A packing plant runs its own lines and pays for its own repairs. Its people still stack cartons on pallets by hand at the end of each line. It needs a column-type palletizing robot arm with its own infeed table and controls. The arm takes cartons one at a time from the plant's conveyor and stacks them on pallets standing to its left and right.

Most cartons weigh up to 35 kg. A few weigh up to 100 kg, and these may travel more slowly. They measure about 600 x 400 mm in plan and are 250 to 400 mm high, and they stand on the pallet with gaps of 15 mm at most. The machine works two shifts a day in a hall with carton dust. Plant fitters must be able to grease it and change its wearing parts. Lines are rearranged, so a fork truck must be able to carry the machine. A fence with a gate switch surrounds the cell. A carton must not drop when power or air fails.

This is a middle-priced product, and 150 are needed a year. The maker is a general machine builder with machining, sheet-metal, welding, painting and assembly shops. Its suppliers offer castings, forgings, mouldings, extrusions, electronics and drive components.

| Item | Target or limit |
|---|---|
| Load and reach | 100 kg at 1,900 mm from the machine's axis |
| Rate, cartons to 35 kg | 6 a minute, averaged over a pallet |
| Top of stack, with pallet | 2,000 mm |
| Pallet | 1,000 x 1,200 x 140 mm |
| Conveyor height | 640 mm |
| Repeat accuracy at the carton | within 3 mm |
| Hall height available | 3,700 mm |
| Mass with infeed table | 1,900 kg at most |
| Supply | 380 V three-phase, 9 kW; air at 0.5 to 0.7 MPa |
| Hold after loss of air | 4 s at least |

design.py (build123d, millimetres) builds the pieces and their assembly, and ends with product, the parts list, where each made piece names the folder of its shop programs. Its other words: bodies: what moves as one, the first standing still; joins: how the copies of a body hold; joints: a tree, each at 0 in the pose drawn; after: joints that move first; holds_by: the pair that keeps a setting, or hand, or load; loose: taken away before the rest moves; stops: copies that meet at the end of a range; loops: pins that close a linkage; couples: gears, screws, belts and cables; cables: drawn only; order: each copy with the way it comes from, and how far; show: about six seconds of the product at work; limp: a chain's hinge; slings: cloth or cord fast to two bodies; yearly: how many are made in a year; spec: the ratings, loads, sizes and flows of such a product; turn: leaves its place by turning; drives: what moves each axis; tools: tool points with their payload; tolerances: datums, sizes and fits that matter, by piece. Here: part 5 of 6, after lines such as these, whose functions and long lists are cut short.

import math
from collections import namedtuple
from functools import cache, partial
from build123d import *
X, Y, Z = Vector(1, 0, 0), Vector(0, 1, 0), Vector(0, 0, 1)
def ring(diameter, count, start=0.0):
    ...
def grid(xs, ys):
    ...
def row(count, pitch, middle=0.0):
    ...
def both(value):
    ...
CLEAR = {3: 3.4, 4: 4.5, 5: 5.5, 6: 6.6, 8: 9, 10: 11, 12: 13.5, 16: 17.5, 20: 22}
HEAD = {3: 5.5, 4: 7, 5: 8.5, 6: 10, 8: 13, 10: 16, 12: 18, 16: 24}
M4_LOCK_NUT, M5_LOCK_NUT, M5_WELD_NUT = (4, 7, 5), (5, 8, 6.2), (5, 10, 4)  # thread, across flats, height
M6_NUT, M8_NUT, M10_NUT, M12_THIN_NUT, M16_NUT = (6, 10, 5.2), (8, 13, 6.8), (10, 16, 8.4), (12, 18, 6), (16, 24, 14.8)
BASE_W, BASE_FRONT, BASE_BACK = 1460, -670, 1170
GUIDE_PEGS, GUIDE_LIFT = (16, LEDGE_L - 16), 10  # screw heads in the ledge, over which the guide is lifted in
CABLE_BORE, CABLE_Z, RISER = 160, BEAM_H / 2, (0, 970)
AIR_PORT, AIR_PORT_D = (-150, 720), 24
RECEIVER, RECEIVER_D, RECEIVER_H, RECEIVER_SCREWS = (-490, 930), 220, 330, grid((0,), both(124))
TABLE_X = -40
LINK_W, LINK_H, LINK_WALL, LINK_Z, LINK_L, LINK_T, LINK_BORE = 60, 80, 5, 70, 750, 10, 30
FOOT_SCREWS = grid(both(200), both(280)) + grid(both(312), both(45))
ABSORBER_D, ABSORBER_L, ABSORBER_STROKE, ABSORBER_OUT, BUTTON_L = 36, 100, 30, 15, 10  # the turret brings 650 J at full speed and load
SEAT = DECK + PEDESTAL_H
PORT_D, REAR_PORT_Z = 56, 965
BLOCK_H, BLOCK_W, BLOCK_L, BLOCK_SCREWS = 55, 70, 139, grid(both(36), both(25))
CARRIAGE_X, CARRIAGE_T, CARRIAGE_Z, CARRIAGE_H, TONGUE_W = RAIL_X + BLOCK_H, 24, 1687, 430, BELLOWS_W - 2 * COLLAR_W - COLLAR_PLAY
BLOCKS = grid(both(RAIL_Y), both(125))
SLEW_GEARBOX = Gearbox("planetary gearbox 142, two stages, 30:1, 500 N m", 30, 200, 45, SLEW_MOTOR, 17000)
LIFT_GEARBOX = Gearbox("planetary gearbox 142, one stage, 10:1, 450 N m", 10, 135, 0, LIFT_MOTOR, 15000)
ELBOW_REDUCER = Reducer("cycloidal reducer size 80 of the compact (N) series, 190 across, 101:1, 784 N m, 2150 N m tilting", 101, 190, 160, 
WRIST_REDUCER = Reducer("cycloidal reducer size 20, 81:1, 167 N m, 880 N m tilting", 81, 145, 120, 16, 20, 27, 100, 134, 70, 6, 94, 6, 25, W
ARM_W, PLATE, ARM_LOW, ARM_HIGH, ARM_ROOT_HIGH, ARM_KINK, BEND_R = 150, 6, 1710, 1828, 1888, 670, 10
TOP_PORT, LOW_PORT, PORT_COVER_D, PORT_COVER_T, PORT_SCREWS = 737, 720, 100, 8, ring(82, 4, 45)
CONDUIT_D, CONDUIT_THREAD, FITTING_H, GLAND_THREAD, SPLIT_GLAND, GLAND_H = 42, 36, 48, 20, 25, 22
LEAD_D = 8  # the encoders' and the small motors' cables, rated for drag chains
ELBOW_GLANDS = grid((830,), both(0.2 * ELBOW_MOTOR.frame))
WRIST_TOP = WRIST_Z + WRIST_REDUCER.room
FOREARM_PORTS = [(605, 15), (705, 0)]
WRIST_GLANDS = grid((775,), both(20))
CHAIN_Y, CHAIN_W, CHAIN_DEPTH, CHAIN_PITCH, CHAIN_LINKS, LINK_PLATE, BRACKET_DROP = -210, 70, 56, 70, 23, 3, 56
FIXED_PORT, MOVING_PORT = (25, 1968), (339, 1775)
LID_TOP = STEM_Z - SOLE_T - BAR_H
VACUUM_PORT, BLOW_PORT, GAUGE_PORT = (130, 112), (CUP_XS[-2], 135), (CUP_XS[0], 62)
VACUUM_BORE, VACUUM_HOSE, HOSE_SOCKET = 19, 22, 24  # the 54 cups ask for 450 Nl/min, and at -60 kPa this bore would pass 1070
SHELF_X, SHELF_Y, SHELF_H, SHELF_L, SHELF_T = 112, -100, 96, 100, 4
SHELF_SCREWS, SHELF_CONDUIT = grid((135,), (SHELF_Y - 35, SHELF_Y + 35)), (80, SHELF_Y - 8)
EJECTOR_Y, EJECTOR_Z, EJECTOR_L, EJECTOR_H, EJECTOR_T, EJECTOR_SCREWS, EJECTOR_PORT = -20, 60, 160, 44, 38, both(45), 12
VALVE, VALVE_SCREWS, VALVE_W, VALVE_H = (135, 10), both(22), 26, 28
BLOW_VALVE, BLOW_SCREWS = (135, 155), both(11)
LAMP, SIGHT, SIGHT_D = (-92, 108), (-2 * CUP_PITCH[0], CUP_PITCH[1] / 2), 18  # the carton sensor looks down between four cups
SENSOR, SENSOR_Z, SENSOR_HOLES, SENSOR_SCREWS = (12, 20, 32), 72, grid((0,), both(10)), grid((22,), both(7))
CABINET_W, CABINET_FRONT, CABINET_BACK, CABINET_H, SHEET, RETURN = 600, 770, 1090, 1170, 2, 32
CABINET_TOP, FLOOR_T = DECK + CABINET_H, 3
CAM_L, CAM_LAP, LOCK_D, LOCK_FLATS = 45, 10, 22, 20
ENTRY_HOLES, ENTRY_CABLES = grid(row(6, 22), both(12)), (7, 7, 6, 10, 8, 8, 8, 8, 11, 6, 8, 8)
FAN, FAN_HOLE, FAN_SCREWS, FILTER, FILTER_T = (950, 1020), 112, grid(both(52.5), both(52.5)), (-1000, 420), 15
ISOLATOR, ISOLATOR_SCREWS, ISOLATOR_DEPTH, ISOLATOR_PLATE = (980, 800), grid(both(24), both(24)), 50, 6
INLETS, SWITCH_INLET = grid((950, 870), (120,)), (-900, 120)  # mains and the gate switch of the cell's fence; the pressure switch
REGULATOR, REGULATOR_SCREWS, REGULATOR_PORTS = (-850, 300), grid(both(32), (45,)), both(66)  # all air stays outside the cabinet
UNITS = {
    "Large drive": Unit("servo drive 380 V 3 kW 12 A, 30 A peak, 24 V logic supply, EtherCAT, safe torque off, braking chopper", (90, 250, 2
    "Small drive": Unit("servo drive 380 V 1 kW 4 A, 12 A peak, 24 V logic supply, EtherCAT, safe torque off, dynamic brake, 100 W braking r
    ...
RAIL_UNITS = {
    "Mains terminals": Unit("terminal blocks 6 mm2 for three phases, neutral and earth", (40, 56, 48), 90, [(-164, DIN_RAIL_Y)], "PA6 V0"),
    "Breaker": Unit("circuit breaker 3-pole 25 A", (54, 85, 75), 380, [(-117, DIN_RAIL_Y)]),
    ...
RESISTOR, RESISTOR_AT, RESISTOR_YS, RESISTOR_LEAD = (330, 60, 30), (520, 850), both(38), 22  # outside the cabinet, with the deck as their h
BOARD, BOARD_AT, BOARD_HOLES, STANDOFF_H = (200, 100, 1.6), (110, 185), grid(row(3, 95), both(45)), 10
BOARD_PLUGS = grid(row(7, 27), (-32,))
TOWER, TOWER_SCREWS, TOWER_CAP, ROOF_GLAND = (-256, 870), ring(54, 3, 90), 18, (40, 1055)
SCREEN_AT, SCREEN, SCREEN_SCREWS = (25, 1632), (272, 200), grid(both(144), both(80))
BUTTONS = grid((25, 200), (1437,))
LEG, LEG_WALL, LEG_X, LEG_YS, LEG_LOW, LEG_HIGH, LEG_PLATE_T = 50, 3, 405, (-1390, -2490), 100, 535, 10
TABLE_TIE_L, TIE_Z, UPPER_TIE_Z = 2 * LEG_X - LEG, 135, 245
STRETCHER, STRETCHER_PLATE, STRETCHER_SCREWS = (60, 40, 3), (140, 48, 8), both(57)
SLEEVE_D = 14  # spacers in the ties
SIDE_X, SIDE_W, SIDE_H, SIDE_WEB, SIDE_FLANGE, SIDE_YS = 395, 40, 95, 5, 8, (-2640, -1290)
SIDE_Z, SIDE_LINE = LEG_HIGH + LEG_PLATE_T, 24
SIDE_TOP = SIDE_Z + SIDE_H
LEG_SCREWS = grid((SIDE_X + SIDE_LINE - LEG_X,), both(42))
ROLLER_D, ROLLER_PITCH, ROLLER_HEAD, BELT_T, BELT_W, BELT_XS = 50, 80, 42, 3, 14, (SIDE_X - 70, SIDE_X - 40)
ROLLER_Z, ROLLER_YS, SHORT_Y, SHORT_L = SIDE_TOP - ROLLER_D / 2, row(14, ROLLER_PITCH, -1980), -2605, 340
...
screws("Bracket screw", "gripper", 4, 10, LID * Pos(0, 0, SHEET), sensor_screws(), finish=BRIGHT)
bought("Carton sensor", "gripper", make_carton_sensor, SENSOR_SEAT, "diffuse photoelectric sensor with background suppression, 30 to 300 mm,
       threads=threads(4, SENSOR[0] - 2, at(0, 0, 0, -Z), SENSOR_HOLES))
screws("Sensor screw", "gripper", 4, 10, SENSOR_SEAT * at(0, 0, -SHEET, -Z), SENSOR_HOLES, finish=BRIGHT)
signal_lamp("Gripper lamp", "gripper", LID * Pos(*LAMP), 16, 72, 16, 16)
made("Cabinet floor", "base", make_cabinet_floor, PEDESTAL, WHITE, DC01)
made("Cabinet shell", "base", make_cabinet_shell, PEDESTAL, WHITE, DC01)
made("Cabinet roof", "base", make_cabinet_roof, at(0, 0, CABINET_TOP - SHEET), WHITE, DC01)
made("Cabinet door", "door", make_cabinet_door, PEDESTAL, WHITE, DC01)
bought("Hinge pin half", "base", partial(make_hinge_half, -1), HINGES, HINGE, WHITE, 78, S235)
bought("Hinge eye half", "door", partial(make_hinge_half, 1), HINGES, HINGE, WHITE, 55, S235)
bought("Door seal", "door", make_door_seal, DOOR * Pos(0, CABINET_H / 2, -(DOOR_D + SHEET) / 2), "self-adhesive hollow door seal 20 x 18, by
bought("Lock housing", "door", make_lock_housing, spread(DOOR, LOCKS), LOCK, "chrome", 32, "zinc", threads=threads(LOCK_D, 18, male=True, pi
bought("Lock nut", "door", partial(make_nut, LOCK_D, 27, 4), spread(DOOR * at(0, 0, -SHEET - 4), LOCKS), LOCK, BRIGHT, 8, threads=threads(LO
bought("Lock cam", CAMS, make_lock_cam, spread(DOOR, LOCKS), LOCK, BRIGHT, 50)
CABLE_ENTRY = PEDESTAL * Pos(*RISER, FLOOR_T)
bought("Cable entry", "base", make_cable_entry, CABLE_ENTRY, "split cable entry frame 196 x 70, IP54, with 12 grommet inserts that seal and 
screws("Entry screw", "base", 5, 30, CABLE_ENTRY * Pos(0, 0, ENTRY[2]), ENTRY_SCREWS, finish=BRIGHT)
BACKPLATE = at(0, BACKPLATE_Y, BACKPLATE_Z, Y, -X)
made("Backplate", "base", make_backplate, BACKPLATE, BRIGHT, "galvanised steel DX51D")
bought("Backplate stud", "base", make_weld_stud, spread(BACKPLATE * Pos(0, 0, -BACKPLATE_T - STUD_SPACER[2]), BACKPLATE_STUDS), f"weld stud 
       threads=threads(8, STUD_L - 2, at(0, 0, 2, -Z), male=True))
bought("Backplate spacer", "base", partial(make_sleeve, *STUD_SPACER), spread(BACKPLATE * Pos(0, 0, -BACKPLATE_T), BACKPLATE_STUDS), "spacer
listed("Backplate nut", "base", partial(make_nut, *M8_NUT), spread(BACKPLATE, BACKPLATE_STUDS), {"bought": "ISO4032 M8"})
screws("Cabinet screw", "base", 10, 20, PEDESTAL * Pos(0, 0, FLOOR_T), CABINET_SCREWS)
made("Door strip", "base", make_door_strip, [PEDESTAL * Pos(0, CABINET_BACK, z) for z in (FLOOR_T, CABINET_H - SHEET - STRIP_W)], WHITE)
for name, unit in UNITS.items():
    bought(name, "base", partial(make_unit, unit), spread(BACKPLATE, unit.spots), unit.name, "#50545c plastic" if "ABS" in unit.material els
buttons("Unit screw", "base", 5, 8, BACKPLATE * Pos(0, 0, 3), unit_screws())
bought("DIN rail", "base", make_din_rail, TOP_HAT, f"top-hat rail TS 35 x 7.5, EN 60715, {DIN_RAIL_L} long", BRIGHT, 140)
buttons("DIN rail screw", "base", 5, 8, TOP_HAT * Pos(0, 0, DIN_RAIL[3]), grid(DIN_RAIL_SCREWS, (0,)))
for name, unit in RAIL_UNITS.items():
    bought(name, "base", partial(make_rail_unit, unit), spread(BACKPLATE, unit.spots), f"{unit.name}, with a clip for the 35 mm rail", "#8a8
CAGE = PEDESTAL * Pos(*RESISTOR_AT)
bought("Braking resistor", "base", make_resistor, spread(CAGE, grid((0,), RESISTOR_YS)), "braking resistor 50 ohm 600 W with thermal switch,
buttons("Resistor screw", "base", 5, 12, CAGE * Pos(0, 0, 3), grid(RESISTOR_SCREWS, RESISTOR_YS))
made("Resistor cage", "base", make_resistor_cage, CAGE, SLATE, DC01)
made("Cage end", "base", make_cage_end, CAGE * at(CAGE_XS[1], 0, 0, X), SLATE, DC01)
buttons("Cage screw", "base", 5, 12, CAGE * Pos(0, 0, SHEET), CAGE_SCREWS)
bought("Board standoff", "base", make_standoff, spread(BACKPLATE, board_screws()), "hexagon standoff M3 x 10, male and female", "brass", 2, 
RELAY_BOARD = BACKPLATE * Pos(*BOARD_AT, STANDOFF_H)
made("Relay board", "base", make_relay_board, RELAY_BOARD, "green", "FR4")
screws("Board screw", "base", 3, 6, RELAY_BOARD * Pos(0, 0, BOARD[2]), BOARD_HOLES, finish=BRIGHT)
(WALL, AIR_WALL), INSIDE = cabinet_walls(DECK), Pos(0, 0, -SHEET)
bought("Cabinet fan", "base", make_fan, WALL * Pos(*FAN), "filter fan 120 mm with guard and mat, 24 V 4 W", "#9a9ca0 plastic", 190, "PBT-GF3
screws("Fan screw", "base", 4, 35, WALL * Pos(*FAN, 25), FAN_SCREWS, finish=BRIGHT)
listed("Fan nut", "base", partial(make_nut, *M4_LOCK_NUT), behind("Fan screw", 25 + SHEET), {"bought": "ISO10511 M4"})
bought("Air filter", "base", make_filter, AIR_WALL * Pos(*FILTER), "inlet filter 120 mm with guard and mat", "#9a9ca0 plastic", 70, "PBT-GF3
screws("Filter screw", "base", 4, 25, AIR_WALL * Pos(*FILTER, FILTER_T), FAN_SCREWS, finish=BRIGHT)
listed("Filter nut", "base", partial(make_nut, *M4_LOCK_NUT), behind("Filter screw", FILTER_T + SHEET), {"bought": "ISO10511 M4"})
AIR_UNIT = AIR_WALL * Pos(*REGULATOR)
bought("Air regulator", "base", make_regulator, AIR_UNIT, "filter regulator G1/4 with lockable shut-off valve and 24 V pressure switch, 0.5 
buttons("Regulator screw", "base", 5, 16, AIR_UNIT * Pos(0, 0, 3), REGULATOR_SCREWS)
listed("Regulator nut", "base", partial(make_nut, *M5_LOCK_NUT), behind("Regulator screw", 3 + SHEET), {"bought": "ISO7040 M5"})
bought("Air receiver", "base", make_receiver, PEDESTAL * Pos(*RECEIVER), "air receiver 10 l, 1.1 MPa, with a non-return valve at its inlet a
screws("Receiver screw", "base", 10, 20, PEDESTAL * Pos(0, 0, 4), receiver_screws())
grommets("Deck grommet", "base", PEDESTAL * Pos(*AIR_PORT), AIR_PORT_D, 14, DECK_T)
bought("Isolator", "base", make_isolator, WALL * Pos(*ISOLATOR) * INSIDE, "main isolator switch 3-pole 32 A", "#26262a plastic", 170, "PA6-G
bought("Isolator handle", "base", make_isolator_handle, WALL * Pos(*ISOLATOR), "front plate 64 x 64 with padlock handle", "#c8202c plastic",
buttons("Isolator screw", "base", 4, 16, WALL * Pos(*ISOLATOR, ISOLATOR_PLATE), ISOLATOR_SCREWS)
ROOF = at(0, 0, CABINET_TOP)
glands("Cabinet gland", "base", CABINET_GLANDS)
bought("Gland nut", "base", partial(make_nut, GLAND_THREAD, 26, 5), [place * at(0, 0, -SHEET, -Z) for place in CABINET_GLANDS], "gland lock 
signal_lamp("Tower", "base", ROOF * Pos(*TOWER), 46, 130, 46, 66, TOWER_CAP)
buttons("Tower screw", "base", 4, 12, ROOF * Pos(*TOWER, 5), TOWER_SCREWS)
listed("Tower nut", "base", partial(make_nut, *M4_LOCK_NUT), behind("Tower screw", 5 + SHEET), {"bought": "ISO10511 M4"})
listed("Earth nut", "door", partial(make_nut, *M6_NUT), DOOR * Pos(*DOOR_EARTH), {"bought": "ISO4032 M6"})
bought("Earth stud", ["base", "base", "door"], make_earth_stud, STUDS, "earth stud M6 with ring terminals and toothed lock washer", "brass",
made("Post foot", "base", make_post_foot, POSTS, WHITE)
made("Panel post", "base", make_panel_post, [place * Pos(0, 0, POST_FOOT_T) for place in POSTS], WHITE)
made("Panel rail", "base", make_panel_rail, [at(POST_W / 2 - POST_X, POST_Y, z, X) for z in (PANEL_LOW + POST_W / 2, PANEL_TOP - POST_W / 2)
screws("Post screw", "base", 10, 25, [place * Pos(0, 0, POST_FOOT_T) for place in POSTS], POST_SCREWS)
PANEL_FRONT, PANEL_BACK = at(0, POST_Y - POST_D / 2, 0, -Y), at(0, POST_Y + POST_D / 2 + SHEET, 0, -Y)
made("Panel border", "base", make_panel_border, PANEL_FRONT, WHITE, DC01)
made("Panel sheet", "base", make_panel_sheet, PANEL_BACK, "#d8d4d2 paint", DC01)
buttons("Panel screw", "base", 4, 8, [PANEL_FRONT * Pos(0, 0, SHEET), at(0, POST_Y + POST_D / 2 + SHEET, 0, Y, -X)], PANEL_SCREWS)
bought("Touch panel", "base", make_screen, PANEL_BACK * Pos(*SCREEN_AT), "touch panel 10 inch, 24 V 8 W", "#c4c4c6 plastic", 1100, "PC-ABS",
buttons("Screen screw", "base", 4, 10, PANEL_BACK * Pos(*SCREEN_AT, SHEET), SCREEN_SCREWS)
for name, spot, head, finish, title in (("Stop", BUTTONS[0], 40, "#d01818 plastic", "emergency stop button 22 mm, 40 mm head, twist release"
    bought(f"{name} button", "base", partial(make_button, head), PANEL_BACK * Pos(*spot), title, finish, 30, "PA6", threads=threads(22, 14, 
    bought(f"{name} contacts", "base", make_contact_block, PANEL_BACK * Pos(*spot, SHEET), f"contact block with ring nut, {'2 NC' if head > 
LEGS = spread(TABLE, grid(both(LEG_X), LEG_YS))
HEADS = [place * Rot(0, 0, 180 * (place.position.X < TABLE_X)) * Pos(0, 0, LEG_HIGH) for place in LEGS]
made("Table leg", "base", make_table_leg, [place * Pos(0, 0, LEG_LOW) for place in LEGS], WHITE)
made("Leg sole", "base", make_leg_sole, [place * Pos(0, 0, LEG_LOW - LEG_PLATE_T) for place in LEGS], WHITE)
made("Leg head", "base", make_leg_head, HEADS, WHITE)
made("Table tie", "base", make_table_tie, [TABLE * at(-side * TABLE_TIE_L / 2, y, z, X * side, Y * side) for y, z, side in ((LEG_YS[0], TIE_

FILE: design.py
bought("Levelling foot", "base", make_foot, LEGS, "levelling foot M16 x 100, base 104, 800 kg", "#34343c plastic", 380, threads=threads(16, 80, at(0, 0, 140), male=True))
listed("Foot nut", "base", partial(make_nut, *M16_NUT), [place * at(0, 0, LEG_LOW - LEG_PLATE_T, -Z) for place in LEGS], {"bought": "ISO4032 M16"})
made("Stretcher", "base", make_stretcher, TABLE * at(0, LEG_YS[0] - LEG / 2 - STRETCHER_PLATE[2], TIE_Z, -Y), WHITE)
made("Stretcher plate", "base", make_stretcher_plate, [TABLE * at(0, y - side * (LEG / 2 + STRETCHER_PLATE[2]), TIE_Z, Y * side) for y, side in zip(LEG_YS, (1, -1))], WHITE)
SLEEVES = spread([TABLE * at(0, y + side * LEG / 2, TIE_Z, Y * side) for y, side in zip(LEG_YS, (1, -1))], grid(STRETCHER_SCREWS, (0,)))
bought("Tie spacer", "base", partial(make_sleeve, SLEEVE_D, CLEAR[8], LEG - LEG_WALL), SLEEVES, "spacer sleeve 14 x 9 x 47", BRIGHT, 33)
screws("Stretcher screw", "base", 8, 60, SLEEVES, finish=BRIGHT)
screws("Table link screw", "base", 10, 20, TABLE * at(0, LEG_YS[0], TIE_Z - LEG / 2 + LEG_WALL), finish=BRIGHT)
listed("Table link nut", "base", partial(make_nut, *M10_NUT), behind("Table link screw", LEG_WALL + LINK_WALL), {"bought": "ISO4032 M10"})
made("Side rail left", "base", make_side_rail_left, TABLE * at(-SIDE_X, 0, SIDE_Z), ALUMINIUM, "aluminium 6063-T6")
made("Side rail right", "base", make_side_rail_right, TABLE * at(SIDE_X, 0, SIDE_Z), ALUMINIUM, "aluminium 6063-T6")
screws("Leg screw", "base", 6, 20, [place * at(0, 0, 0, -Z) for place in HEADS], LEG_SCREWS, finish=BRIGHT)
RAIL_CAPS = [TABLE * at(x, SIDE_YS[0], SIDE_Z, -Y) for x in (-SIDE_X - SIDE_W, SIDE_X)]
made("Rail cap", "base", make_rail_cap, RAIL_CAPS, WHITE, DC01)
buttons("Rail cap screw", "base", 4, 10, [place * Pos(0, 0, SHEET) for place in RAIL_CAPS], CAP_SCREWS)
made("End bar", "base", make_end_bar, TABLE * at(-SIDE_X - SIDE_W, SHORT_Y, SIDE_Z - END_BAR[1] / 2, X), WHITE)
made("Roller post", "base", make_roller_post, TABLE * at(SHORT_L - SIDE_X, SHORT_Y, SIDE_Z), WHITE)
screws("End bar screw", "base", 6, 10, TABLE * at(0, SHORT_Y, SIDE_Z - END_BAR_WALL, -Z), grid(both(SIDE_X + SIDE_LINE), (0,)), finish=BRIGHT)
ROLLERS = [TABLE * at(-SIDE_X, y, ROLLER_Z, X) for y in [*ROLLER_YS, SHORT_Y]]
for name, which, length, head, title, grams in (("Roller", slice(-2), 2 * SIDE_X, 80, "conveyor roller 50 x 790 with poly-V head", 1700),
                                                ("Motor roller", slice(-2, -1), 2 * SIDE_X, 80, "motor roller 50 x 790, 24 V 50 W, 0.5 m/s, with its gear motor inside and a hollow 11 mm hexagon shaft", 3200),
                                                ("Short roller", slice(-1, None), SHORT_L, 0, "conveyor roller 50 x 340", 800)):
    bought(name, ROLLS[which], partial(make_roller, length, head), ROLLERS[which], title, BRIGHT, round(0.6 * grams))
    driven = name == "Motor roller"
    left = threads(12, HEX_L, male=True, pitch=1) if driven else threads(8, 15, at(0, 0, 0, -Z))
    bought(f"{name} spindle", "base", partial(make_motor_spindle if driven else make_spindle, length), ROLLERS[which], title, BRIGHT, round(0.4 * grams), threads=threads(8, 15, at(0, 0, length)) + left)
listed("Motor roller nut", "base", partial(make_nut, *M12_THIN_NUT), ROLLERS[-2] * at(0, 0, -SIDE_WEB, -Z), {"bought": "ISO4035 M12x1"})
screws("Roller screw", "base", 8, 16, [place * at(0, 0, -SIDE_WEB, -Z) for place in ROLLERS[:-2] + ROLLERS[-1:]] + [place * Pos(0, 0, 2 * SIDE_X + SIDE_WEB) for place in ROLLERS[:-1]], finish=BRIGHT)
screws("Roller post screw", "base", 8, 16, ROLLERS[-1] * Pos(0, 0, SHORT_L + POST_T), finish=BRIGHT)
bought("Roller belt", "base", make_roller_belt, [TABLE * at(BELT_XS[k % 2], y + ROLLER_PITCH / 2, ROLLER_Z, X) for k, y in enumerate(ROLLER_YS[:-1])], "poly-V belt PJ 292, 6 ribs", "black rubber", 10, "rubber CR", flexible=True)
made("Belt guard", "base", make_belt_guard, TABLE, "#f0dc48 paint", DC01)
made("Guard end", "base", make_guard_end, TABLE * at(0, GUARD_YS[0], 0, -Y), "#f0dc48 paint", DC01)
buttons("Guard screw", "base", 5, 10, TABLE * at(SIDE_X + SIDE_LINE, 0, SIDE_TOP + SHEET), grid((0,), GUARD_SCREWS))
made("Fence", "base", make_fence, TABLE * at(FENCE_X, FENCE_SCREWS[1], GUARD_TOP), "#10c890 plastic", "HDPE")
buttons("Fence screw", "base", 5, 12, TABLE * at(FENCE_X + 20, 0, GUARD_TOP + FENCE[2]), grid((0,), FENCE_SCREWS))
bought("Fence nut", "base", partial(make_nut, *M5_WELD_NUT), behind("Fence screw", FENCE[2] + SHEET), "weld nut DIN 929 M5", WHITE, 2, threads=threads(5, M5_WELD_NUT[2], at(0, 0, 0, -Z)))
made("End stop", "base", make_end_stop, TABLE * at(0, END_STOP_Y, SIDE_TOP), "stainless steel", "stainless steel 304")
buttons("End stop screw", "base", 5, 12, TABLE * at(0, END_STOP_SCREW_Y, SIDE_TOP + END_STOP_T), grid(both(SIDE_X + SIDE_LINE), (0,)))
JUNCTION = TABLE * at(-SIDE_X - SIDE_LINE, BOX_Y, SIDE_Z)
bought("Junction box", "base", make_junction_box, JUNCTION, "steel enclosure 240 x 245 x 40 with roller driver and terminals, 24 V", WHITE, 2400)
screws("Junction box screw", "base", 6, 12, JUNCTION * at(0, 0, -3, -Z), grid((0,), BOX_HANGERS), finish=BRIGHT)
EYE = TABLE * at(-SIDE_X - SIDE_LINE, EYE_Y, SIDE_TOP)
bought("Photocell", "base", make_photocell, EYE, "laser distance sensor with bracket, 20 to 400 mm within 1 mm, analogue output, 24 V", "#c8c8cc plastic", 60, "PBT-GF30")
buttons("Photocell screw", "base", 5, 10, EYE * Pos(0, 0, 3), grid((0,), EYE_SCREWS))
CONTROLS, CONTROL_BOX = TABLE * at(SIDE_X + SIDE_WEB, STATION_Y, SIDE_Z + SIDE_H / 2, X), "control station 124 x 68: emergency stop 2 NC, reset 1 NO, start 1 NO, 24 V 3 A"
bought("Control station", "base", make_station, CONTROLS, CONTROL_BOX, "#f0d020 plastic", 260, "PC", threads=threads(5, 9, at(0, 0, 0, -Z), STATION_SCREWS))
for name, x, make, finish in zip(("start", "reset", "stop"), STATION_BUTTONS, (make_flush_button, make_flush_button, partial(make_button, 40)), ("#1faa4a plastic", "#1c54c8 plastic", "#d01818 plastic")):
    bought(f"Station {name}", "base", make, CONTROLS * at(x, 0, STATION[2], -Z), CONTROL_BOX, finish, 30, "PA6")
buttons("Station screw", "base", 5, 12, CONTROLS * at(0, 0, -SIDE_WEB, -Z), STATION_SCREWS)


def layer(k):
    """Two cartons lengthwise beside three crosswise; each layer is the last one turned round."""
    long, short, height = CARTON
    spots = [(-long / 2 - 5, y, 90) for y in row(2, long + 6)] + [(short / 2 + 5, y, 0) for y in row(3, short + 3)]
    return [at(PALLET_X, 0, PALLET[2] + k * height) * Rot(0, 0, 180 * k) * Pos(x, y) * Rot(0, 0, turn) for x, y, turn in spots]


bought("Pallet", "base", make_pallet, at(PALLET_X, 0, 0), "plastic pallet 1000 x 1200, nine feet", "#1464dc plastic", 7000, "HDPE", prop=True)
bought("Carton", "base", partial(make_carton, CARTON), [place for k in range(3) for place in layer(k)], "packed carton 590 x 395 x 405", "#cfb088 paint", 10000, "card", prop=True)
bought("Infeed carton", "carton", partial(make_carton, INFEED_CARTON), TABLE * at(0, END_STOP_Y - INFEED_CARTON[1] / 2, SIDE_TOP), "packed carton 430 x 520 x 405", "#cfb088 paint", 10000, "card", prop=True)

def copies(name):
    shape = PARTS[name].make()
    return [place * shape for place in PARTS[name].places]


# ---- Cables. A station is a body, a point and a direction.
def spot(place, x=0, y=0, z=0):
    return (place * Pos(x, y, z)).position


def way(place, direction=Z):
    return spot(place, *direction) - place.position


def on(body, x, y, z):
    return body, spot(FRAMES[body], x, y, z)


def bends(corners, radius=45):
    """Straight runs between the corners, with an arc at each."""
    points = [p for _, p in corners]
    ways = [(b - a).normalized() for a, b in zip(points, points[1:])]
    stations = [(*corners[0], ways[0])]
    for k, (before, after) in enumerate(zip(ways, ways[1:]), 1):
        legs = [(points[j + 1] - points[j]).length / (1 if j in (0, len(ways) - 1) else 2) for j in (k - 1, k)]
        cut = min(radius * math.tan(math.radians(before.get_angle(after)) / 2), *legs)
        stations += [(corners[k][0], points[k] - before * cut, before), (corners[k][0], points[k] + after * cut, after)]
    return stations + [(*corners[-1], ways[-1])]


def arch(points):
    """A free curve that rises from its first point and comes down on its last."""
    middle = [(c[1] - a[1]).normalized() for a, c in zip(points, points[2:])]
    return [(*point, direction) for point, direction in zip(points, [Z, *middle, -Z])]


def abreast(stations, offset):
    """One cable of a bundle, which keeps its place in it through the bends."""
    last = stations[0][2]
    shift, moved = Plane((0, 0, 0), z_dir=last).from_local_coords(offset), []
    for body, point, direction in stations:
        shift -= (last + direction) * (shift.dot(direction) / (1 + last.dot(direction)))
        moved.append((body, point + shift, last := direction))
    return moved


def cable(d, finish, *runs):
    stations = [s for run in runs for s in run]
    kept = [b for a, b in zip([None, *stations], stations) if a is None or (a[1] - b[1]).length > 1]
    return {"d": d, "finish": finish, "through": [[body, [round(v, 1) for v in point], [round(v, 3) for v in direction]] for body, point, direction in kept]}


def terminal(name, k=0, x=0):
    """On the front of a unit in the cabinet."""
    unit = {**UNITS, **RAIL_UNITS}[name]
    return spot(BACKPLATE, unit.spots[k][0] + x, unit.spots[k][1] + 10 - unit.size[1] / 2, unit.size[2] + (12 if name in UNITS else -12))


def board_plug(k):
    return spot(RELAY_BOARD, *BOARD_PLUGS[k], BOARD[2] + 10)


def deep(depth):
    """Inside the cabinet, from its front wall."""
    return CABINET_FRONT + depth


def jumper(a, b, reach=280):
    return bends([("base", p) for p in (a, Vector(a.X, deep(reach), a.Z), Vector(b.X, deep(reach), b.Z), b)], 28)


def plug_end(axis, k):
    place = PARTS[f"{axis} motor plug"].places[k]
    return spot(place, PLUG_REACH, 0, PLUG_RISE) if axis in ("Slew", "Lift") else spot(place, z=PLUG_L)


def wiring():
    power, signal, air, grey = "#e8801c plastic", "#3c9c48 plastic", "#d8dce0 plastic", "#77787c plastic"
    along, middle = way(TURRET, X), (ARM_LOW + ARM_HIGH) / 2
    under = bends([on("base", *RISER, 200), on("base", *RISER, CABLE_Z), on("base", 0, 0, CABLE_Z), on("base", 0, 0, SEAT - 60)], 55) + [(*on("turret", 0, 0, 760), Z)]
    (x0, z0), (x1, z1) = FIXED_PORT, MOVING_PORT
    chain = bends([on("turret", x0, 0, z0 - 300), on("turret", x0, 0, z0), on("turret", x0, CHAIN_Y, z0), on("turret", x0, CHAIN_Y, z0 - 150)], 52)
    chain += [(link, spot(place, CHAIN_PITCH / 2), way(place, X)) for link, place in zip(LINKS, PARTS["Chain link"].places)]
    chain += bends([on("carriage", x1, CHAIN_Y, z1 - 150), on("carriage", x1, CHAIN_Y, z1), on("carriage", x1, 0, z1), on("carriage", x1 + 120, 0, z1)], 52)
    elbow_arch = arch([on("carriage", TOP_PORT, 0, ARM_HIGH + PORT_COVER_T + 20), on("carriage", 762, -14, 2055), on("carriage", 894, -93, 2190), on("forearm", 228, -26, 2213),
                       on("forearm", 433, 54, 2116), on("forearm", 565, 55, 1981), on("forearm", *FOREARM_PORTS[0], WRIST_TOP + 16)])
    wrist_arch = arch([on("forearm", *FOREARM_PORTS[1], WRIST_TOP + 16), on("forearm", 703, -25, 1908), on("forearm", 730, -101, 1959), on("forearm", 805, -161, 1918), on("forearm", 905, -140, 1846),
                       on("gripper", -70, -100, 1772), on("gripper", 35, -138, 1712), on("gripper", 85, -130, 1635), on("gripper", *SHELF_CONDUIT, LID_TOP + SHELF_H + SHELF_T + 20)])
    for run in (elbow_arch, wrist_arch):  # straight through the fittings
        run[1:1], run[-1:-1] = [(run[0][0], run[0][1] + Z * 36, Z)], [(run[-1][0], run[-1][1] + Z * 36, -Z)]
    slots = [(0, 0), *ring(25, 7), *ring(52, 2)]
    inserts = [8, 10, 11, 7, 5, 6, None, 9, 3, 4]  # the cable entry's hole for each slot of the bundle; the air stays outside

    def through_floor(start, hole, meet):
        """Down the cabinet, through its own insert of the cable entry, and on to its place under the deck."""
        x, y, _ = spot(CABLE_ENTRY, *ENTRY_HOLES[hole])
        return bends(base(start, (start.X, deep(280), start.Z), (start.X, deep(280), 310), (x, y, 230), (x, y, meet.Z), (meet.X, y - 200, meet.Z), meet), 35)

    def trunk(start, slot, far=True):
        run = abreast(under + chain * far, slots[slot])[3:]
        return through_floor(start, inserts[slot], run[0][1]) + run

    def air_trunk(slot):
        """From the receiver through the deck, where it meets the bundle."""
        run, start = abreast(under + chain, slots[slot])[3:], spot(PEDESTAL, RECEIVER[0] + RECEIVER_D / 2 + 20, RECEIVER[1], 90)
        meet = run[0][1]
        return bends(base(start, start + X * 35, (start.X + 35, AIR_PORT[1], start.Z), (*AIR_PORT, start.Z), (*AIR_PORT, 35), (meet.X, 500, 35), meet + Y * 200, meet), 32) + run

    base = lambda *points: [("base", Vector(p)) for p in points]
    cables = []
    for k, finish in enumerate((power, signal)):
        end = plug_end("Slew", k)
        turn = Vector(end.X, end.Y, REAR_PORT_Z)
        inside = spot(TURRET, 0, 12 * (1 if k == 0 else -1), REAR_PORT_Z)
        cables.append(cable((10, LEAD_D)[k], finish, trunk(terminal("Large drive", 1, 24 * k - 12), 8 + k, False),
                            bends([("turret", inside - Z * 100), ("turret", inside), ("turret", inside - along * 130), ("turret", turn), ("turret", end)], 32)))
        end, bush = plug_end("Lift", k), spot(TURRET, LOW_PORT + 7 - 14 * k, 0, middle)
        drop = Vector(bush.X, bush.Y, ARM_LOW - 45)
        cables.append(cable((11, LEAD_D)[k], finish, trunk(terminal("Large drive", 0, 24 * k - 12), k),
                            bends([("carriage", p) for p in (bush - along * 120, bush, drop, end + along * 60, end)], 36)))
        end = plug_end("Elbow", k)
        gland = spot(TURRET, *ELBOW_GLANDS[k], middle)
        cables.append(cable(LEAD_D, finish, trunk(terminal("Small drive", 0, 20 * k - 10), 2 + k),
                            bends([("carriage", p) for p in (gland - along * 200, gland, Vector(gland.X, gland.Y, end.Z), end)], 40)))
    starts = [trunk(terminal("Small drive", 1, -10), 4), trunk(terminal("Small drive", 1, 10), 5), air_trunk(6), trunk(board_plug(3), 7)]
    for k, (d, finish) in enumerate(((LEAD_D, power), (LEAD_D, signal), (10, air), (6, grey))):
        slot, floor = ring(15, 4)[k], WRIST_TOP - 58
        over = abreast(bends([on("carriage", TOP_PORT - 130, 0, middle), on("carriage", TOP_PORT, 0, middle), elbow_arch[0][:2]], 42) + elbow_arch, slot)
        body, down, _ = over[-1]
        if k < 2:
            end, gland = plug_end("Wrist", k), spot(LOWER, *WRIST_GLANDS[k], floor)
            side = spot(LOWER, FOREARM_PORTS[1][0], 1.8 * WRIST_GLANDS[k][1], floor)
            rest = bends([(body, p) for p in (down, Vector(down.X, down.Y, floor), side, gland, Vector(gland.X, gland.Y, end.Z), end)], 28)
        else:
            loop = abreast(wrist_arch, both(6.5)[k - 2:k - 1] + (0,))
            up, last = loop[0][1], loop[-1][1]
            rest = bends([(body, p) for p in (down, Vector(down.X, down.Y, floor), Vector(up.X, up.Y, floor), up)], 40) + loop
            inlet = spot(HAND * LID, VALVE[0] - VALVE_W / 2, VALVE[1] + (0 if k == 2 else -22), 10 if k == 2 else 20)
            low = Vector(last.X, last.Y, LID_TOP + 42)
            rest += bends([("gripper", p) for p in (last, low, Vector(inlet.X - 40, inlet.Y, inlet.Z + 6), inlet)], 32)
        cables.append(cable(d, finish, starts[k], over, rest))
    cables += [cable(CONDUIT_D, "#24242a plastic", run) for run in (elbow_arch, wrist_arch)]

    hand = lambda *points: [on("gripper", x, y, LID_TOP + z) for x, y, z in points]
    inner, outer = row(2, VALVE_W, VALVE[0])
    cables += [
        cable(8, air, bends(hand((outer, VALVE[1], 12), (192, VALVE[1], 12), (192, VALVE[1], EJECTOR_Z), (SHELF_X + SHELF_T + EJECTOR_T + EJECTOR_PORT, VALVE[1], EJECTOR_Z)), 24)),
        cable(VACUUM_HOSE, air, bends(hand(*[(VACUUM_PORT[0], y, EJECTOR_Z) for y in (EJECTOR_Y + EJECTOR_L / 2, VACUUM_PORT[1] - HOSE_SOCKET + EJECTOR_PORT)]))),
        cable(6, air, bends(hand((inner, VALVE[1] + 14, 12), (98, VALVE[1] + 14, 12), (98, BLOW_VALVE[1], 12), (inner, BLOW_VALVE[1], 12)), 20)),
        cable(6, air, bends(hand((*BLOW_VALVE, VALVE_H), (*BLOW_VALVE, 62), (*BLOW_PORT, 62), (*BLOW_PORT, 20)), 20)),
        cable(4, grey, bends(hand((inner, VALVE[1] + 8, 22), (102, VALVE[1] + 8, 22), (102, BLOW_VALVE[1] + 30, 22), (inner + 2, BLOW_VALVE[1] + 30, 22)), 15)),
        *[cable(4, grey, bends(hand((inner, VALVE[1] + 4 * k - 14, 22), (92, VALVE[1] + 4 * k - 14, 22), (88, -140 - 5 * k, 42), (-82, -140 - 5 * k, 42), *end), 20)) for k, end in enumerate((
            [(-82, SIGHT[1] - 50, 60), (SIGHT[0], SIGHT[1] - 30, SENSOR_Z + 46), (*SIGHT, SENSOR_Z + 46), (*SIGHT, SENSOR_Z + SENSOR[2] / 2)], [(-88, GAUGE_PORT[1], 24), (GAUGE_PORT[0] + 9, GAUGE_PORT[1], 24)], [(LAMP[0] + 14, -60, 12), (LAMP[0], 60, 12), (LAMP[0], LAMP[1] - 4, 12)]))],
    ]

    wall = lambda place, depth, face=WALL: spot(face, *place, -depth)
    isolator, breaker, gate, monitor = wall(ISOLATOR, SHEET + ISOLATOR_DEPTH), terminal("Breaker", 0, -12), terminal("Safety relay", 0, 18), terminal("Motion controller", 0, 35)
    feed, phases, ground = [terminal("Mains terminals", 0, x) for x in (-13, -2, 16)]
    reaching = lambda end, x, depth: [(x, deep(depth), end.Z), (end.X, deep(depth), end.Z), end]
    outlet, inlet = [spot(AIR_UNIT, x, 0, 26) for x in REGULATOR_PORTS]
    switch, gland, receiver = spot(AIR_UNIT, -50, -20, 26), wall(SWITCH_INLET, -60, AIR_WALL), spot(PEDESTAL, *RECEIVER, RECEIVER_H + 35)
    cables += [
        cable(12, "black rubber", bends(base(wall(INLETS[0], -250), wall(INLETS[0], CABINET_W / 2 - feed.X), (feed.X, INLETS[0][0], feed.Z), feed), 50)),
        cable(9, "black rubber", bends(base(phases, (phases.X, isolator.Y + 15, phases.Z), (phases.X, isolator.Y + 15, isolator.Z), isolator + Y * 15), 30)),
        cable(9, "black rubber", bends(base(isolator - Y * 10, (breaker.X, isolator.Y - 10, isolator.Z), (breaker.X, isolator.Y - 10, breaker.Z), breaker), 30)),
        cable(7, grey, bends(base(wall(INLETS[1], -250), wall(INLETS[1], 450), (-150, deep(220), 400), *reaching(gate, -150, 220)), 22)),
        cable(10, air, bends(base(inlet - Y * 250, inlet))),
        cable(10, air, bends(base(outlet, outlet + Y * 40, (outlet.X - 50, outlet.Y + 40, receiver.Z + 50), receiver + Z * 50, receiver), 32)),
        cable(6, grey, bends(base(switch, switch - Z * 40, gland + Z * 70, gland, gland + X * 500, (140, deep(160), 400), *reaching(monitor, 140, 160)), 18)),
    ]
    deck, plate, door = [spot(place, z=18) for place in PARTS["Earth stud"].places]
    earth = [cable(6, "green-yellow plastic", bends(corners, 25)) for corners in (
        base(ground, (ground.X, deep(250), ground.Z), (ground.X, deep(250), 300), deck + Z * 60, deck), base(deck, deck + Vector(0, -20, 60), (plate.X, deep(140), 330), (plate.X, deep(140), plate.Z), plate),
        base(deck, deck + Vector(0, 15, 50), (260, deep(240), 210), (260, deep(240), 480)) + [("door", Vector(p)) for p in ((door.X, deep(270), 480), (door.X, deep(270), door.Z), door)])]
    earth.append(cable(6, "green-yellow plastic", jumper(plate, terminal("Mains filter"), 180)))
    drives = [(name, k) for name in ("Large drive", "Small drive") for k in (0, 1)]
    mains = [(("Breaker", 0, 12), ("Mains filter", 0, -25)), (("Mains filter", 0, 25), ("Contactor", 0, -15)), (("Contactor", 0, 15), ("Contactor", 1, 15)), (("Contactor", 1, -15), ("Large drive", 1, 32)),
             (("Large drive", 1, -32), ("Large drive", 0, 28)), (("Large drive", 1, 22), ("Small drive", 0, -20)), (("Small drive", 0, 20), ("Small drive", 1, -20)),
             (("Mains filter", 0, 12), ("Power supply", 0, 40))]
    neutral = (("Mains terminals", 0, 8), ("Power supply", 0, 28))
    held_up = [(("Power supply", 0, -40), ("Hold-up module", 0, 0)), (("Hold-up module", 0, 25), ("Control terminals", 0, -22)), (("Hold-up module", 0, -15), ("Safety relay", 0, 12))]
    logic = [(("Control terminals", 0, 5 * k - 7), (*drive, -25 if "Small" in drive[0] else 39)) for k, drive in enumerate(drives)]
    control = [(("Control terminals", 0, -17), ("Motion controller", 0, -80)), (("Control terminals", 0, -12), ("Safety relay", 0, 14)),
               (("Motion controller", 0, -50), ("Large drive", 0, 0)), (("Large drive", 0, 22), ("Large drive", 1, -22)), (("Large drive", 1, 0), ("Small drive", 0, 0)), (("Small drive", 0, 15), ("Small drive", 1, 0))]
    stop_request = (("Safety relay", 0, -18), ("Motion controller", 0, 65))
    torque_off = [(("Safety relay", 0, 4 * k - 14), (*drive, 25 if "Small" in drive[0] else -39)) for k, drive in enumerate(drives)]
    coils_and_mirrors = [(("Safety relay", 0, 2 + 4 * k), ("Contactor", k, 0)) for k in (0, 1)]
    through_auxiliaries = [(("Control terminals", 0, 13), ("Contactor", 0, -22)), (("Contactor", 0, 22), ("Contactor", 1, 22))]
    cables += [cable(8, "black rubber", jumper(terminal(*a), terminal(*b))) for a, b in mains]
    cables += [cable(5, grey, jumper(terminal(*a), terminal(*b), 300)) for a, b in (neutral, *held_up, *logic, *control, stop_request, *torque_off, *coils_and_mirrors, *through_auxiliaries)]
    board = [(0, ("Control terminals", 0, 18)), (1, ("Large drive", 0, -22)), (2, ("Large drive", 1, 6)), (5, ("Motion controller", 0, 80)), (6, ("Contactor", 0, -7)), (6, ("Contactor", 1, 7))]
    cables += [cable(5, grey, jumper(board_plug(k), terminal(*b), 290)) for k, b in board]
    fan, tower, supply = wall(FAN, 0), spot(ROOF, *TOWER), terminal("Control terminals", 0, 22)
    cables += [
        cable(4, grey, bends(base(supply, (supply.X, deep(200), supply.Z), (CABINET_W / 2 - 50, fan.Y, fan.Z), fan), 25)),
        cable(5, grey, bends(base(board_plug(4), (board_plug(4).X, deep(200), board_plug(4).Z), (TOWER[0], deep(200), 1240), (*TOWER, 1260), tower), 25)),
    ]
    for k, y in enumerate(RESISTOR_YS):  # each resistor's power lead, and the lead of its thermal switch
        start, chopper, loop = spot(CAGE, -RESISTOR[0] / 2, y, RESISTOR_LEAD), terminal("Large drive", k, -28), terminal("Safety relay", 0, 4 * k - 20)
        hot, cold = start - Y * 2, start + Y * 4.2
        cables += [cable(8, "black rubber", bends(base(hot, (225, hot.Y, hot.Z), (225, hot.Y, 300), (225, deep(275), 400), *reaching(chopper, 225, 275)), 30)),
                   cable(4, grey, bends(base(cold, (235, cold.Y, cold.Z), (235, cold.Y, 300), (235, deep(275), 400), *reaching(loop, 235, 275)), 20))]
    for k, (start, end, finish) in enumerate(((terminal("Motion controller", 0, 50), spot(PANEL_BACK, SCREEN_AT[0] + 90, SCREEN_AT[1] - 40, 52), "#6a4a9c plastic"),
                                              (terminal("Safety relay", 0, 10), spot(PANEL_BACK, *BUTTONS[0], SHEET + 48), grey), (terminal("Motion controller", 0, 20), spot(PANEL_BACK, *BUTTONS[1], SHEET + 48), grey))):
        x, y = Vector(ROOF_GLAND).X + ring(6.4, 3)[k][0], ROOF_GLAND[1] + ring(6.4, 3)[k][1]
        cables.append(cable(5, finish, bends(base(start, (start.X, y, start.Z), (x, y, 1220), (x, y, CABINET_TOP + 60), (end.X, y, end.Z), end), 25)))
    box, link_end, rear = spot(JUNCTION, BOX[0] - 20, BOX[1] / 2, -70), BASE_FRONT - LINK_T - LINK_L, LEG_YS[0]
    tie, upper_tie, leg = TIE_Z + LEG / 2 + 10, UPPER_TIE_Z + LEG / 2 + 5, LEG_X - LEG / 2 - 10
    loom = bends(base((TABLE_X, 700, LINK_Z), (TABLE_X, link_end - 50, LINK_Z), (TABLE_X - 85, link_end - 60, TIE_Z - 25), (TABLE_X - 95, link_end - 25, tie + 15), (TABLE_X - 170, rear - 12, tie),
                      (box.X + 8, rear - 38, tie), (box.X + 8, rear - 38, box.Z), box + X * 8), 35)
    for k, start in enumerate((terminal("Motion controller", 0, -20), terminal("Contactor", 1, -22), terminal("Safety relay", 0, 8))):  # signals, the motor roller's supply, stop and reset
        run = abreast(loom, ring(9, 3)[k])
        cables.append(cable(ENTRY_CABLES[k], "black rubber", through_floor(start, k, run[0][1]), run))
    station, eye, shaft, back = spot(CONTROLS, STATION[0] / 2, -25, 25), spot(EYE, 8, 0, 25), spot(ROLLERS[-2], z=-HEX_L), spot(JUNCTION, BOX[0], 70, -170)
    left, right = row(2, 2 * (SIDE_X + SIDE_W + 8), TABLE_X)
    cables.append(cable(8, "black rubber", bends(base(station, (station.X, rear - 130, station.Z), (right + 6, rear - 70, station.Z), (right, rear - 70, 505), (TABLE_X + leg, rear - 34, 450),
                                                      (TABLE_X + leg, rear - 12, upper_tie), (TABLE_X - 60, rear - 12, upper_tie), back + X * 120, back), 25)))
    for k, lead in enumerate(([eye, (left, EYE_Y, eye.Z)], [shaft, shaft - X * 16, (shaft.X - 16, rear, shaft.Z), (left, rear + 25, shaft.Z - 30)])):  # round the leg, into the box
        end = box + Vector(8, 0, 34 + 6 * k)
        cables.append(cable(4, "black rubber", bends(base(*lead, (left, rear + 34, end.Z), (end.X, rear + 34, end.Z), end), 14)))
    return earth + cables


# ---- Joins and order of assembly
def each(*names):
    return [f"{name}-{k + 1}" for name in names for k in range(len(PARTS[name].places))]


def welds(name, *others):
    return [[copy, other, "weld"] for copy in each(name) for other in others]


def paired(name, other, kind):
    return [[a, b, kind] for a, b in zip(each(name), each(other))]


def put(names, direction, travel, frame=Location()):
    return {"put": [names] if isinstance(names, str) else names, "from": [round(v, 6) for v in way(frame, direction)], "travel": travel}


def fit(*names, travel=80):
    """Each copy goes in along its own axis; those that point the same way go in together."""
    steps = []
    for name in names:
        ways = {}
        for copy, place in zip(each(name), PARTS[name].places):
            ways.setdefault(tuple(round(v, 6) + 0.0 for v in way(place)), []).append(copy)
        steps += [{"put": group, "from": list(direction), "travel": travel} for direction, group in ways.items()]
    return steps


def group(name, first, steps, direction, travel, frame=Location()):
    return [{"group": name, "steps": [{"put": [first] if isinstance(first, str) else first}, *steps]}, put(f"@{name}", direction, travel, frame)]


def unit(title):
    return each(*[name for name, part in PARTS.items() if part.entry.get("bought") == title])


def motor_steps(axis, motor, direction):
    return [put(unit(motor.name), direction, 200, TURRET), *fit(f"{axis} motor screw", travel=45), *fit(f"{axis} motor plug", travel=20)]


def pinion_steps(axis, box, direction):
    pinion = [put(f"{axis} pinion-1", -direction, 100, TURRET), *fit(f"{axis} pinion washer", f"{axis} pinion screw")]
    return [*group(f"{axis} gearbox", unit(box.name), pinion, direction, 200, TURRET), *fit(f"{axis} gearbox screw", travel=250), *fit(f"{axis} motor adapter", f"{axis} adapter screw"),
            *motor_steps(axis, box.motor, direction), *fit(f"{axis} set screw")]


def reducer_steps(axis, reducer):
    """The input gear is screwed to the motor's shaft through the carrier's drain."""
    return [put(unit(reducer.name), -Z, 200), *fit(f"{axis} case screw", f"{axis} motor seal"), *motor_steps(axis, reducer.motor, Z), *fit(f"{axis} gear screw", travel=150),
            *fit(f"{axis} drain plug", f"{axis} nipple", travel=30)]


def hood_steps(name):
    return [*group(f"{name} hood", f"{name} hood plate-1", [put(f"{name} hood-1", -Y, 50, TURRET), put(f"{name} hood end-1", -Y, 50, TURRET)], -Y, 200, TURRET), *fit(f"{name} hood screw", travel=30)]


def order():
    covered = [copy for copy, place in zip(each("Rail screw"), PARTS["Rail screw"].places) if any(abs(place.position.Z - CARRIAGE_Z - z) < BLOCK_L / 2 + HEAD[8] / 2 for _, z in BLOCKS)]
    rail_screws = [put([copy for copy in each("Rail screw") if copy not in covered], X, 80, TURRET), {**put(covered, X, 80, TURRET), "aside": {copy: [0, 0, 600] for copy in each("Lift block")}}]
    frame = [put(each("Cross beam"), -Z, 150), put(each("Long beam"), -Z, 150), put(each("Base tie"), -Z, 150), put(each("Guide ledge"), -Z, 150), put("Fascia-1", -Y, 100)]
    column = [put("Column tube-1", Z, 100), put("Column cap-1", Z, 50), put(each("Rail pad")[::2], X, 150, TURRET), put(each("Rail pad")[1::2] + each("Rack pad", "End plate"), X, 150, TURRET),
              put(each("Buffer seat"), X, 100, TURRET), *fit("Hoist boss", "Hoist ring", "Column grommet"), put(unit(GUIDEWAY), X, 100, TURRET), *rail_screws,
              put("Lift rack-1", X, 100, TURRET), *fit("Rack screw", "Rack dowel"), *fit("Lift buffer", "Block nipple", travel=30)]
    carriage = [*fit("Lift striker", "Striker screw", "Rack nipple"), put(each("Block dowel", "Rack greaser", "Greaser pad"), -X, 60, TURRET)]
    arm = [put("Stop pad-1", Z, 50), put(each("Arm side near", "Arm side far"), Z, 200), put("Arm root-1", -X, 50, TURRET), put("Elbow housing-1", X, 120, TURRET), put("Arm top-1", Z, 100)]
    forearm = [put(each("Forearm side", "Forearm side far"), Z, 200), put("Forearm boss-1", -X, 120, LOWER), put("Wrist housing-1", X, 120, LOWER), put("Forearm top-1", Z, 100), put("Buffer lug-1", Z, 50),
               *fit("Elbow buffer", "Elbow buffer screw", "Elbow carrier dowel", "Forearm conduit fitting", "Wrist gland", "Hand cover", "Hand cover screw")]
    absorbers = [{"put": [body, rod], "path": [list(way(place) * (ABSORBER_L - ABSORBER_OUT + 2)), list(way(lug_frame(side), X) * 150)]}
                 for body, rod, place, side in zip(each("Slew buffer"), each("Slew buffer rod"), ABSORBERS, both(1))]
    pedestal = [*[step for k in (1, 2, 3, 4) for step in group(f"fork {k}", f"Fork plate-{k}", [put(f"Fork pocket-{k}", Z, 50)], Z, 200)], *fit("Fork screw"), *absorbers, *fit("Slew buffer nut", travel=60),
                put(unit(SLEWING_RING), Z, 150), *fit("Outer ring screw"), *group("turntable", "Turntable-1", [put(each("Stop chock"), -Z, 40), put("Gear skirt-1", -Z, 80)], Z, 150),
                *fit("Ring dowel"), *fit("Inner ring screw", travel=280), *fit("Slew stop", "Slew stop screw", travel=130)]
    foot_screws = [{"put": [copy], "path": [[0, 0, 70], [x, 0, 0] if abs(x) > abs(y) else [0, y, 0]]} for copy, (x, y) in zip(each("Pedestal screw"), FOOT_SCREWS)]
    stem = [put("Stem tube-1", Z, 50), put("Stem gusset-1", -Y, 60), put("Stem gusset-2", Y, 60), put("Stem flange-1", Z, 50)]
    pad = [put(each("Cup stem", "Suction cup"), -Z, 60), put("Gripper gasket-1", Z, 30), *fit("Gasket spacer", travel=20), put("Gripper lid-1", Z, 30), *fit("Lid screw", "Gripper bar", "Bar screw"),
           *fit("Vacuum fitting", "Blow-off fitting", "Air valve", "Blow-off valve", "Valve screw", "Vacuum gauge", "Sensor bracket", "Bracket screw"), *fit("Carton sensor", "Sensor screw", travel=20),
           put(unit(PARTS["Gripper lamp base"].entry["bought"]), Z, 60)]
    shelf = fit("Gripper conduit fitting", "Conduit nut")
    sideways = lambda name, rise: [{"put": [copy], "path": [[0, 0, rise], list(Vector(*tuple(place.position - HAND.position)[:2]).normalized() * 250)]} for copy, place in zip(each(name), PARTS[name].places)]
    controls = [put("Touch panel-1", Y, 100), *fit("Screen screw"), put(each("Stop button", "Start button"), Y, 60), *fit("Stop contacts", "Start contacts", travel=40)]
    chain = [*[put(copy, X, 70, place) for copy, place in zip(each("Chain link"), PARTS["Chain link"].places)], put("Moving chain bracket-1", Z, 70), *fit("Chain pivot", travel=15)]
    cabinet = [put("Cabinet shell-1", Z, 100), put(each("Door strip"), Y, 30), *fit("Backplate stud", travel=400), put("Cabinet roof-1", Z, 50), put(each("Hinge pin half"), X, 30)]
    backplate = [*fit("DIN rail", "DIN rail screw"), *[put(copy, Y, 140) for copy in each(*RAIL_UNITS)], *fit(*UNITS, "Unit screw", travel=250), *fit("Board standoff", "Relay board", "Board screw"),
                 put("Earth stud-2", Y, 80)]
    door = [put(each("Hinge eye half"), X, 30), put("Door seal-1", -Y, 40), put("Earth stud-3", -Y, 30), *fit("Earth nut", "Lock housing", travel=30), put(each("Lock nut"), -Y, 30), put(each("Lock cam"), -Y, 40)]
    inside = lambda name, x: {"put": each(name), "path": [[x, 0, 0], [0, 400, 0]]}
    panel = [put("Panel rail-1", -Y, 100), put("Panel rail-2", -Y, 100), put("Panel post-2", X, 100), put(each("Post foot"), -Z, 50)]
    trestle = lambda k, ties: [put(f"Table tie-{t}", X, 100) for t in ties] + [put(f"Table leg-{k + 2}", X, 100), put([f"Leg sole-{j}" for j in (k, k + 2)], -Z, 40), put([f"Leg head-{j}" for j in (k, k + 2)], Z, 40)]
    table = [*fit("Stretcher plate", travel=30), *group("rear trestle", "Table leg-1", trestle(1, (1, 3)), Y, 100), *group("front trestle", "Table leg-2", trestle(2, (2,)), -Y, 100),
             *fit("Tie spacer", "Stretcher screw"), put(each("Foot nut"), -Z, 40), put(each("Levelling foot"), -Z, 100), put("Side rail left-1", Z, 150),
             {"put": each("Motor roller", "Motor roller spindle"), "path": [[HEX_L + 4, 0, 0], [0, 0, 100]]}, *fit("Motor roller nut"),
             put(each("Roller", "Roller spindle", "Short roller", "Short roller spindle"), Z, 100), {"put": each("Roller belt"), "in_place": "threaded"},
             *group("right rail", "Side rail right-1", [put(unit(CONTROL_BOX), X, 60), *fit("Station screw")], Z, 150), *fit("Leg screw"), *group("end bar", "End bar-1", [put("Roller post-1", Z, 40)], -Z, 120),
             *fit("End bar screw", "Roller screw", "Roller post screw", "Rail cap", "Rail cap screw"), *group("guard", "Belt guard-1", fit("Guard end", "Fence nut", travel=10), Z, 80),
             *fit("Guard screw", "Fence", "Fence screw", "End stop", "End stop screw", "Photocell", "Photocell screw"),
             put("Junction box-1", -X, 150), *fit("Junction box screw")]
    return [
        *group("frame", "Deck plate-1", [*frame, *[{"put": [copy], "path": [list(way(place) * 15), [0, 0, -150]]} for copy, place in zip(each("Frame grommet"), PARTS["Frame grommet"].places)],
                                        {"put": each("Guide peg"), "path": [[0, 0, 20], [0, -100, 0]]}], Z, 200),
        *[step for k in (1, 2) for step in (group(f"guide {k}", f"Pallet guide-{k}", [put(f"Guide cap-{k}", Z, 30, GUIDES[k - 1])], Z, 0)[0], {"put": [f"@guide {k}"], "path": [[0, 0, GUIDE_LIFT - 1], [0, -100, 0]]})],
        *fit("Guide screw"),
        *group("link", "Link flange-1", [put("Link tube-1", -Y, 50)], -Y, 100), *fit("Link screw"),
        *group("pedestal", "Pedestal-1", pedestal, Z, 300), *foot_screws, *fit("Hatch cover", "Hatch screw", travel=280),
        *group("column", "Column flange-1", column, Z, 300), *fit("Column dowel", "Column screw", "Ring nipple", "Key way plug"), *pinion_steps("Slew", SLEW_GEARBOX, Z),
        *group("carriage", "Carriage plate-1", carriage, X, 200, TURRET), *fit("Carriage screw"), *pinion_steps("Lift", LIFT_GEARBOX, X),
        *group("upper arm", "Arm bottom-1", arm, X, 200, TURRET), *fit("Root dowel", "Root screw", "Port cover", "Port screw", "Arm conduit fitting", "Cable bush", "Elbow gland", "Arm grommet", "Elbow stop", "Elbow stop screw"),
        *reducer_steps("Elbow", ELBOW_REDUCER), *group("forearm", "Forearm bottom-1", forearm, -Z, 150), *fit("Elbow carrier screw", "Boss cover", "Boss cover screw"),
        *reducer_steps("Wrist", WRIST_REDUCER), *group("tool flange", "Tool flange-1", fit("Wrist carrier dowel"), -Z, 80), *fit("Wrist carrier screw"), put(each("Stem dowel"), -Z, 50),
        *group("stem", "Stem sole-1", stem, -Z, 100), *sideways("Stem screw", -35), *group("pad", "Cup plate-1", pad, -Z, 150), *sideways("Sole screw", 130),
        *group("shelf", "Valve shelf-1", shelf, X, 150, HAND), *fit("Shelf screw"), {"put": ["Ejector-1"], "path": [list(way(HAND, Y) * -20), list(way(HAND, X) * 80)]}, *fit("Ejector screw"),
        put(unit(WAY_COVER), X, 150, TURRET), *fit("Bellows screw", "Carriage cheek", "Cheek screw"),
        *hood_steps("Fixed"), *hood_steps("Moving"), *group("chain", "Fixed chain bracket-1", chain, -Z, 150), *fit("Fixed chain screw", "Moving chain screw"),
        group("cover", "Cover back-1", [put("Cover side near-1", -Y, 50, TURRET), put("Cover side far-1", Y, 50, TURRET)], Z, 0)[0],
        {"put": ["@cover"], "path": [[0, 0, 20], list(way(TURRET, X) * -350)]}, *fit("Cover screw"),
        *group("cabinet", "Cabinet floor-1", cabinet, Z, 100), *fit("Cabinet screw", "Cable entry", "Entry screw"), put("Earth stud-1", Z, 80),
        *fit("Cabinet fan", "Fan screw"), inside("Fan nut", -50), *fit("Air filter", "Filter screw"), inside("Filter nut", 50), *fit("Air regulator", "Regulator screw"), inside("Regulator nut", 50),
        put(unit(PARTS["Tower base"].entry["bought"]), Z, 60), *fit("Tower screw"), {"put": each("Tower nut"), "path": [[0, 0, -80], [40, 0, 0], [0, 450, 0]]},
        *fit("Backplate spacer", travel=400), *group("backplate", "Backplate-1", backplate, Y, 400), *fit("Backplate nut", travel=400),
        {"put": ["Isolator-1"], "path": [[-75, 0, 0], [0, 250, 0]]}, *fit("Isolator handle", "Isolator screw", "Cabinet gland"), *fit("Gland nut", travel=70),
        group("door", "Cabinet door-1", door, Y, 0)[0], {"put": ["@door"], "path": [[0, 0, 32], [CAM_LAP + 2, 0, 0], [0, 150, 0]]}, *fit("Deck grommet", "Air receiver", "Receiver screw"),
        *fit("Braking resistor", "Resistor screw"), *group("cage", "Resistor cage-1", fit("Cage end", travel=20), X, 450), *fit("Cage screw"),
        *group("panel", "Panel post-1", panel, Y, 150), *fit("Post screw"), put("Panel border-1", -Y, 50), *group("controls", "Panel sheet-1", controls, Y, 100), *fit("Panel screw"),
        *group("table", "Stretcher-1", table, Z, 150), *fit("Table link screw"), {"put": ["Table link nut-1"], "path": [[0, 0, -20], [0, -80, 0]]},
        put("Pallet-1", Z, 200), *[put(each("Carton")[k:k + 5], Z, 450) for k in (0, 5, 10)], put("Infeed carton-1", Z, 200),
    ]
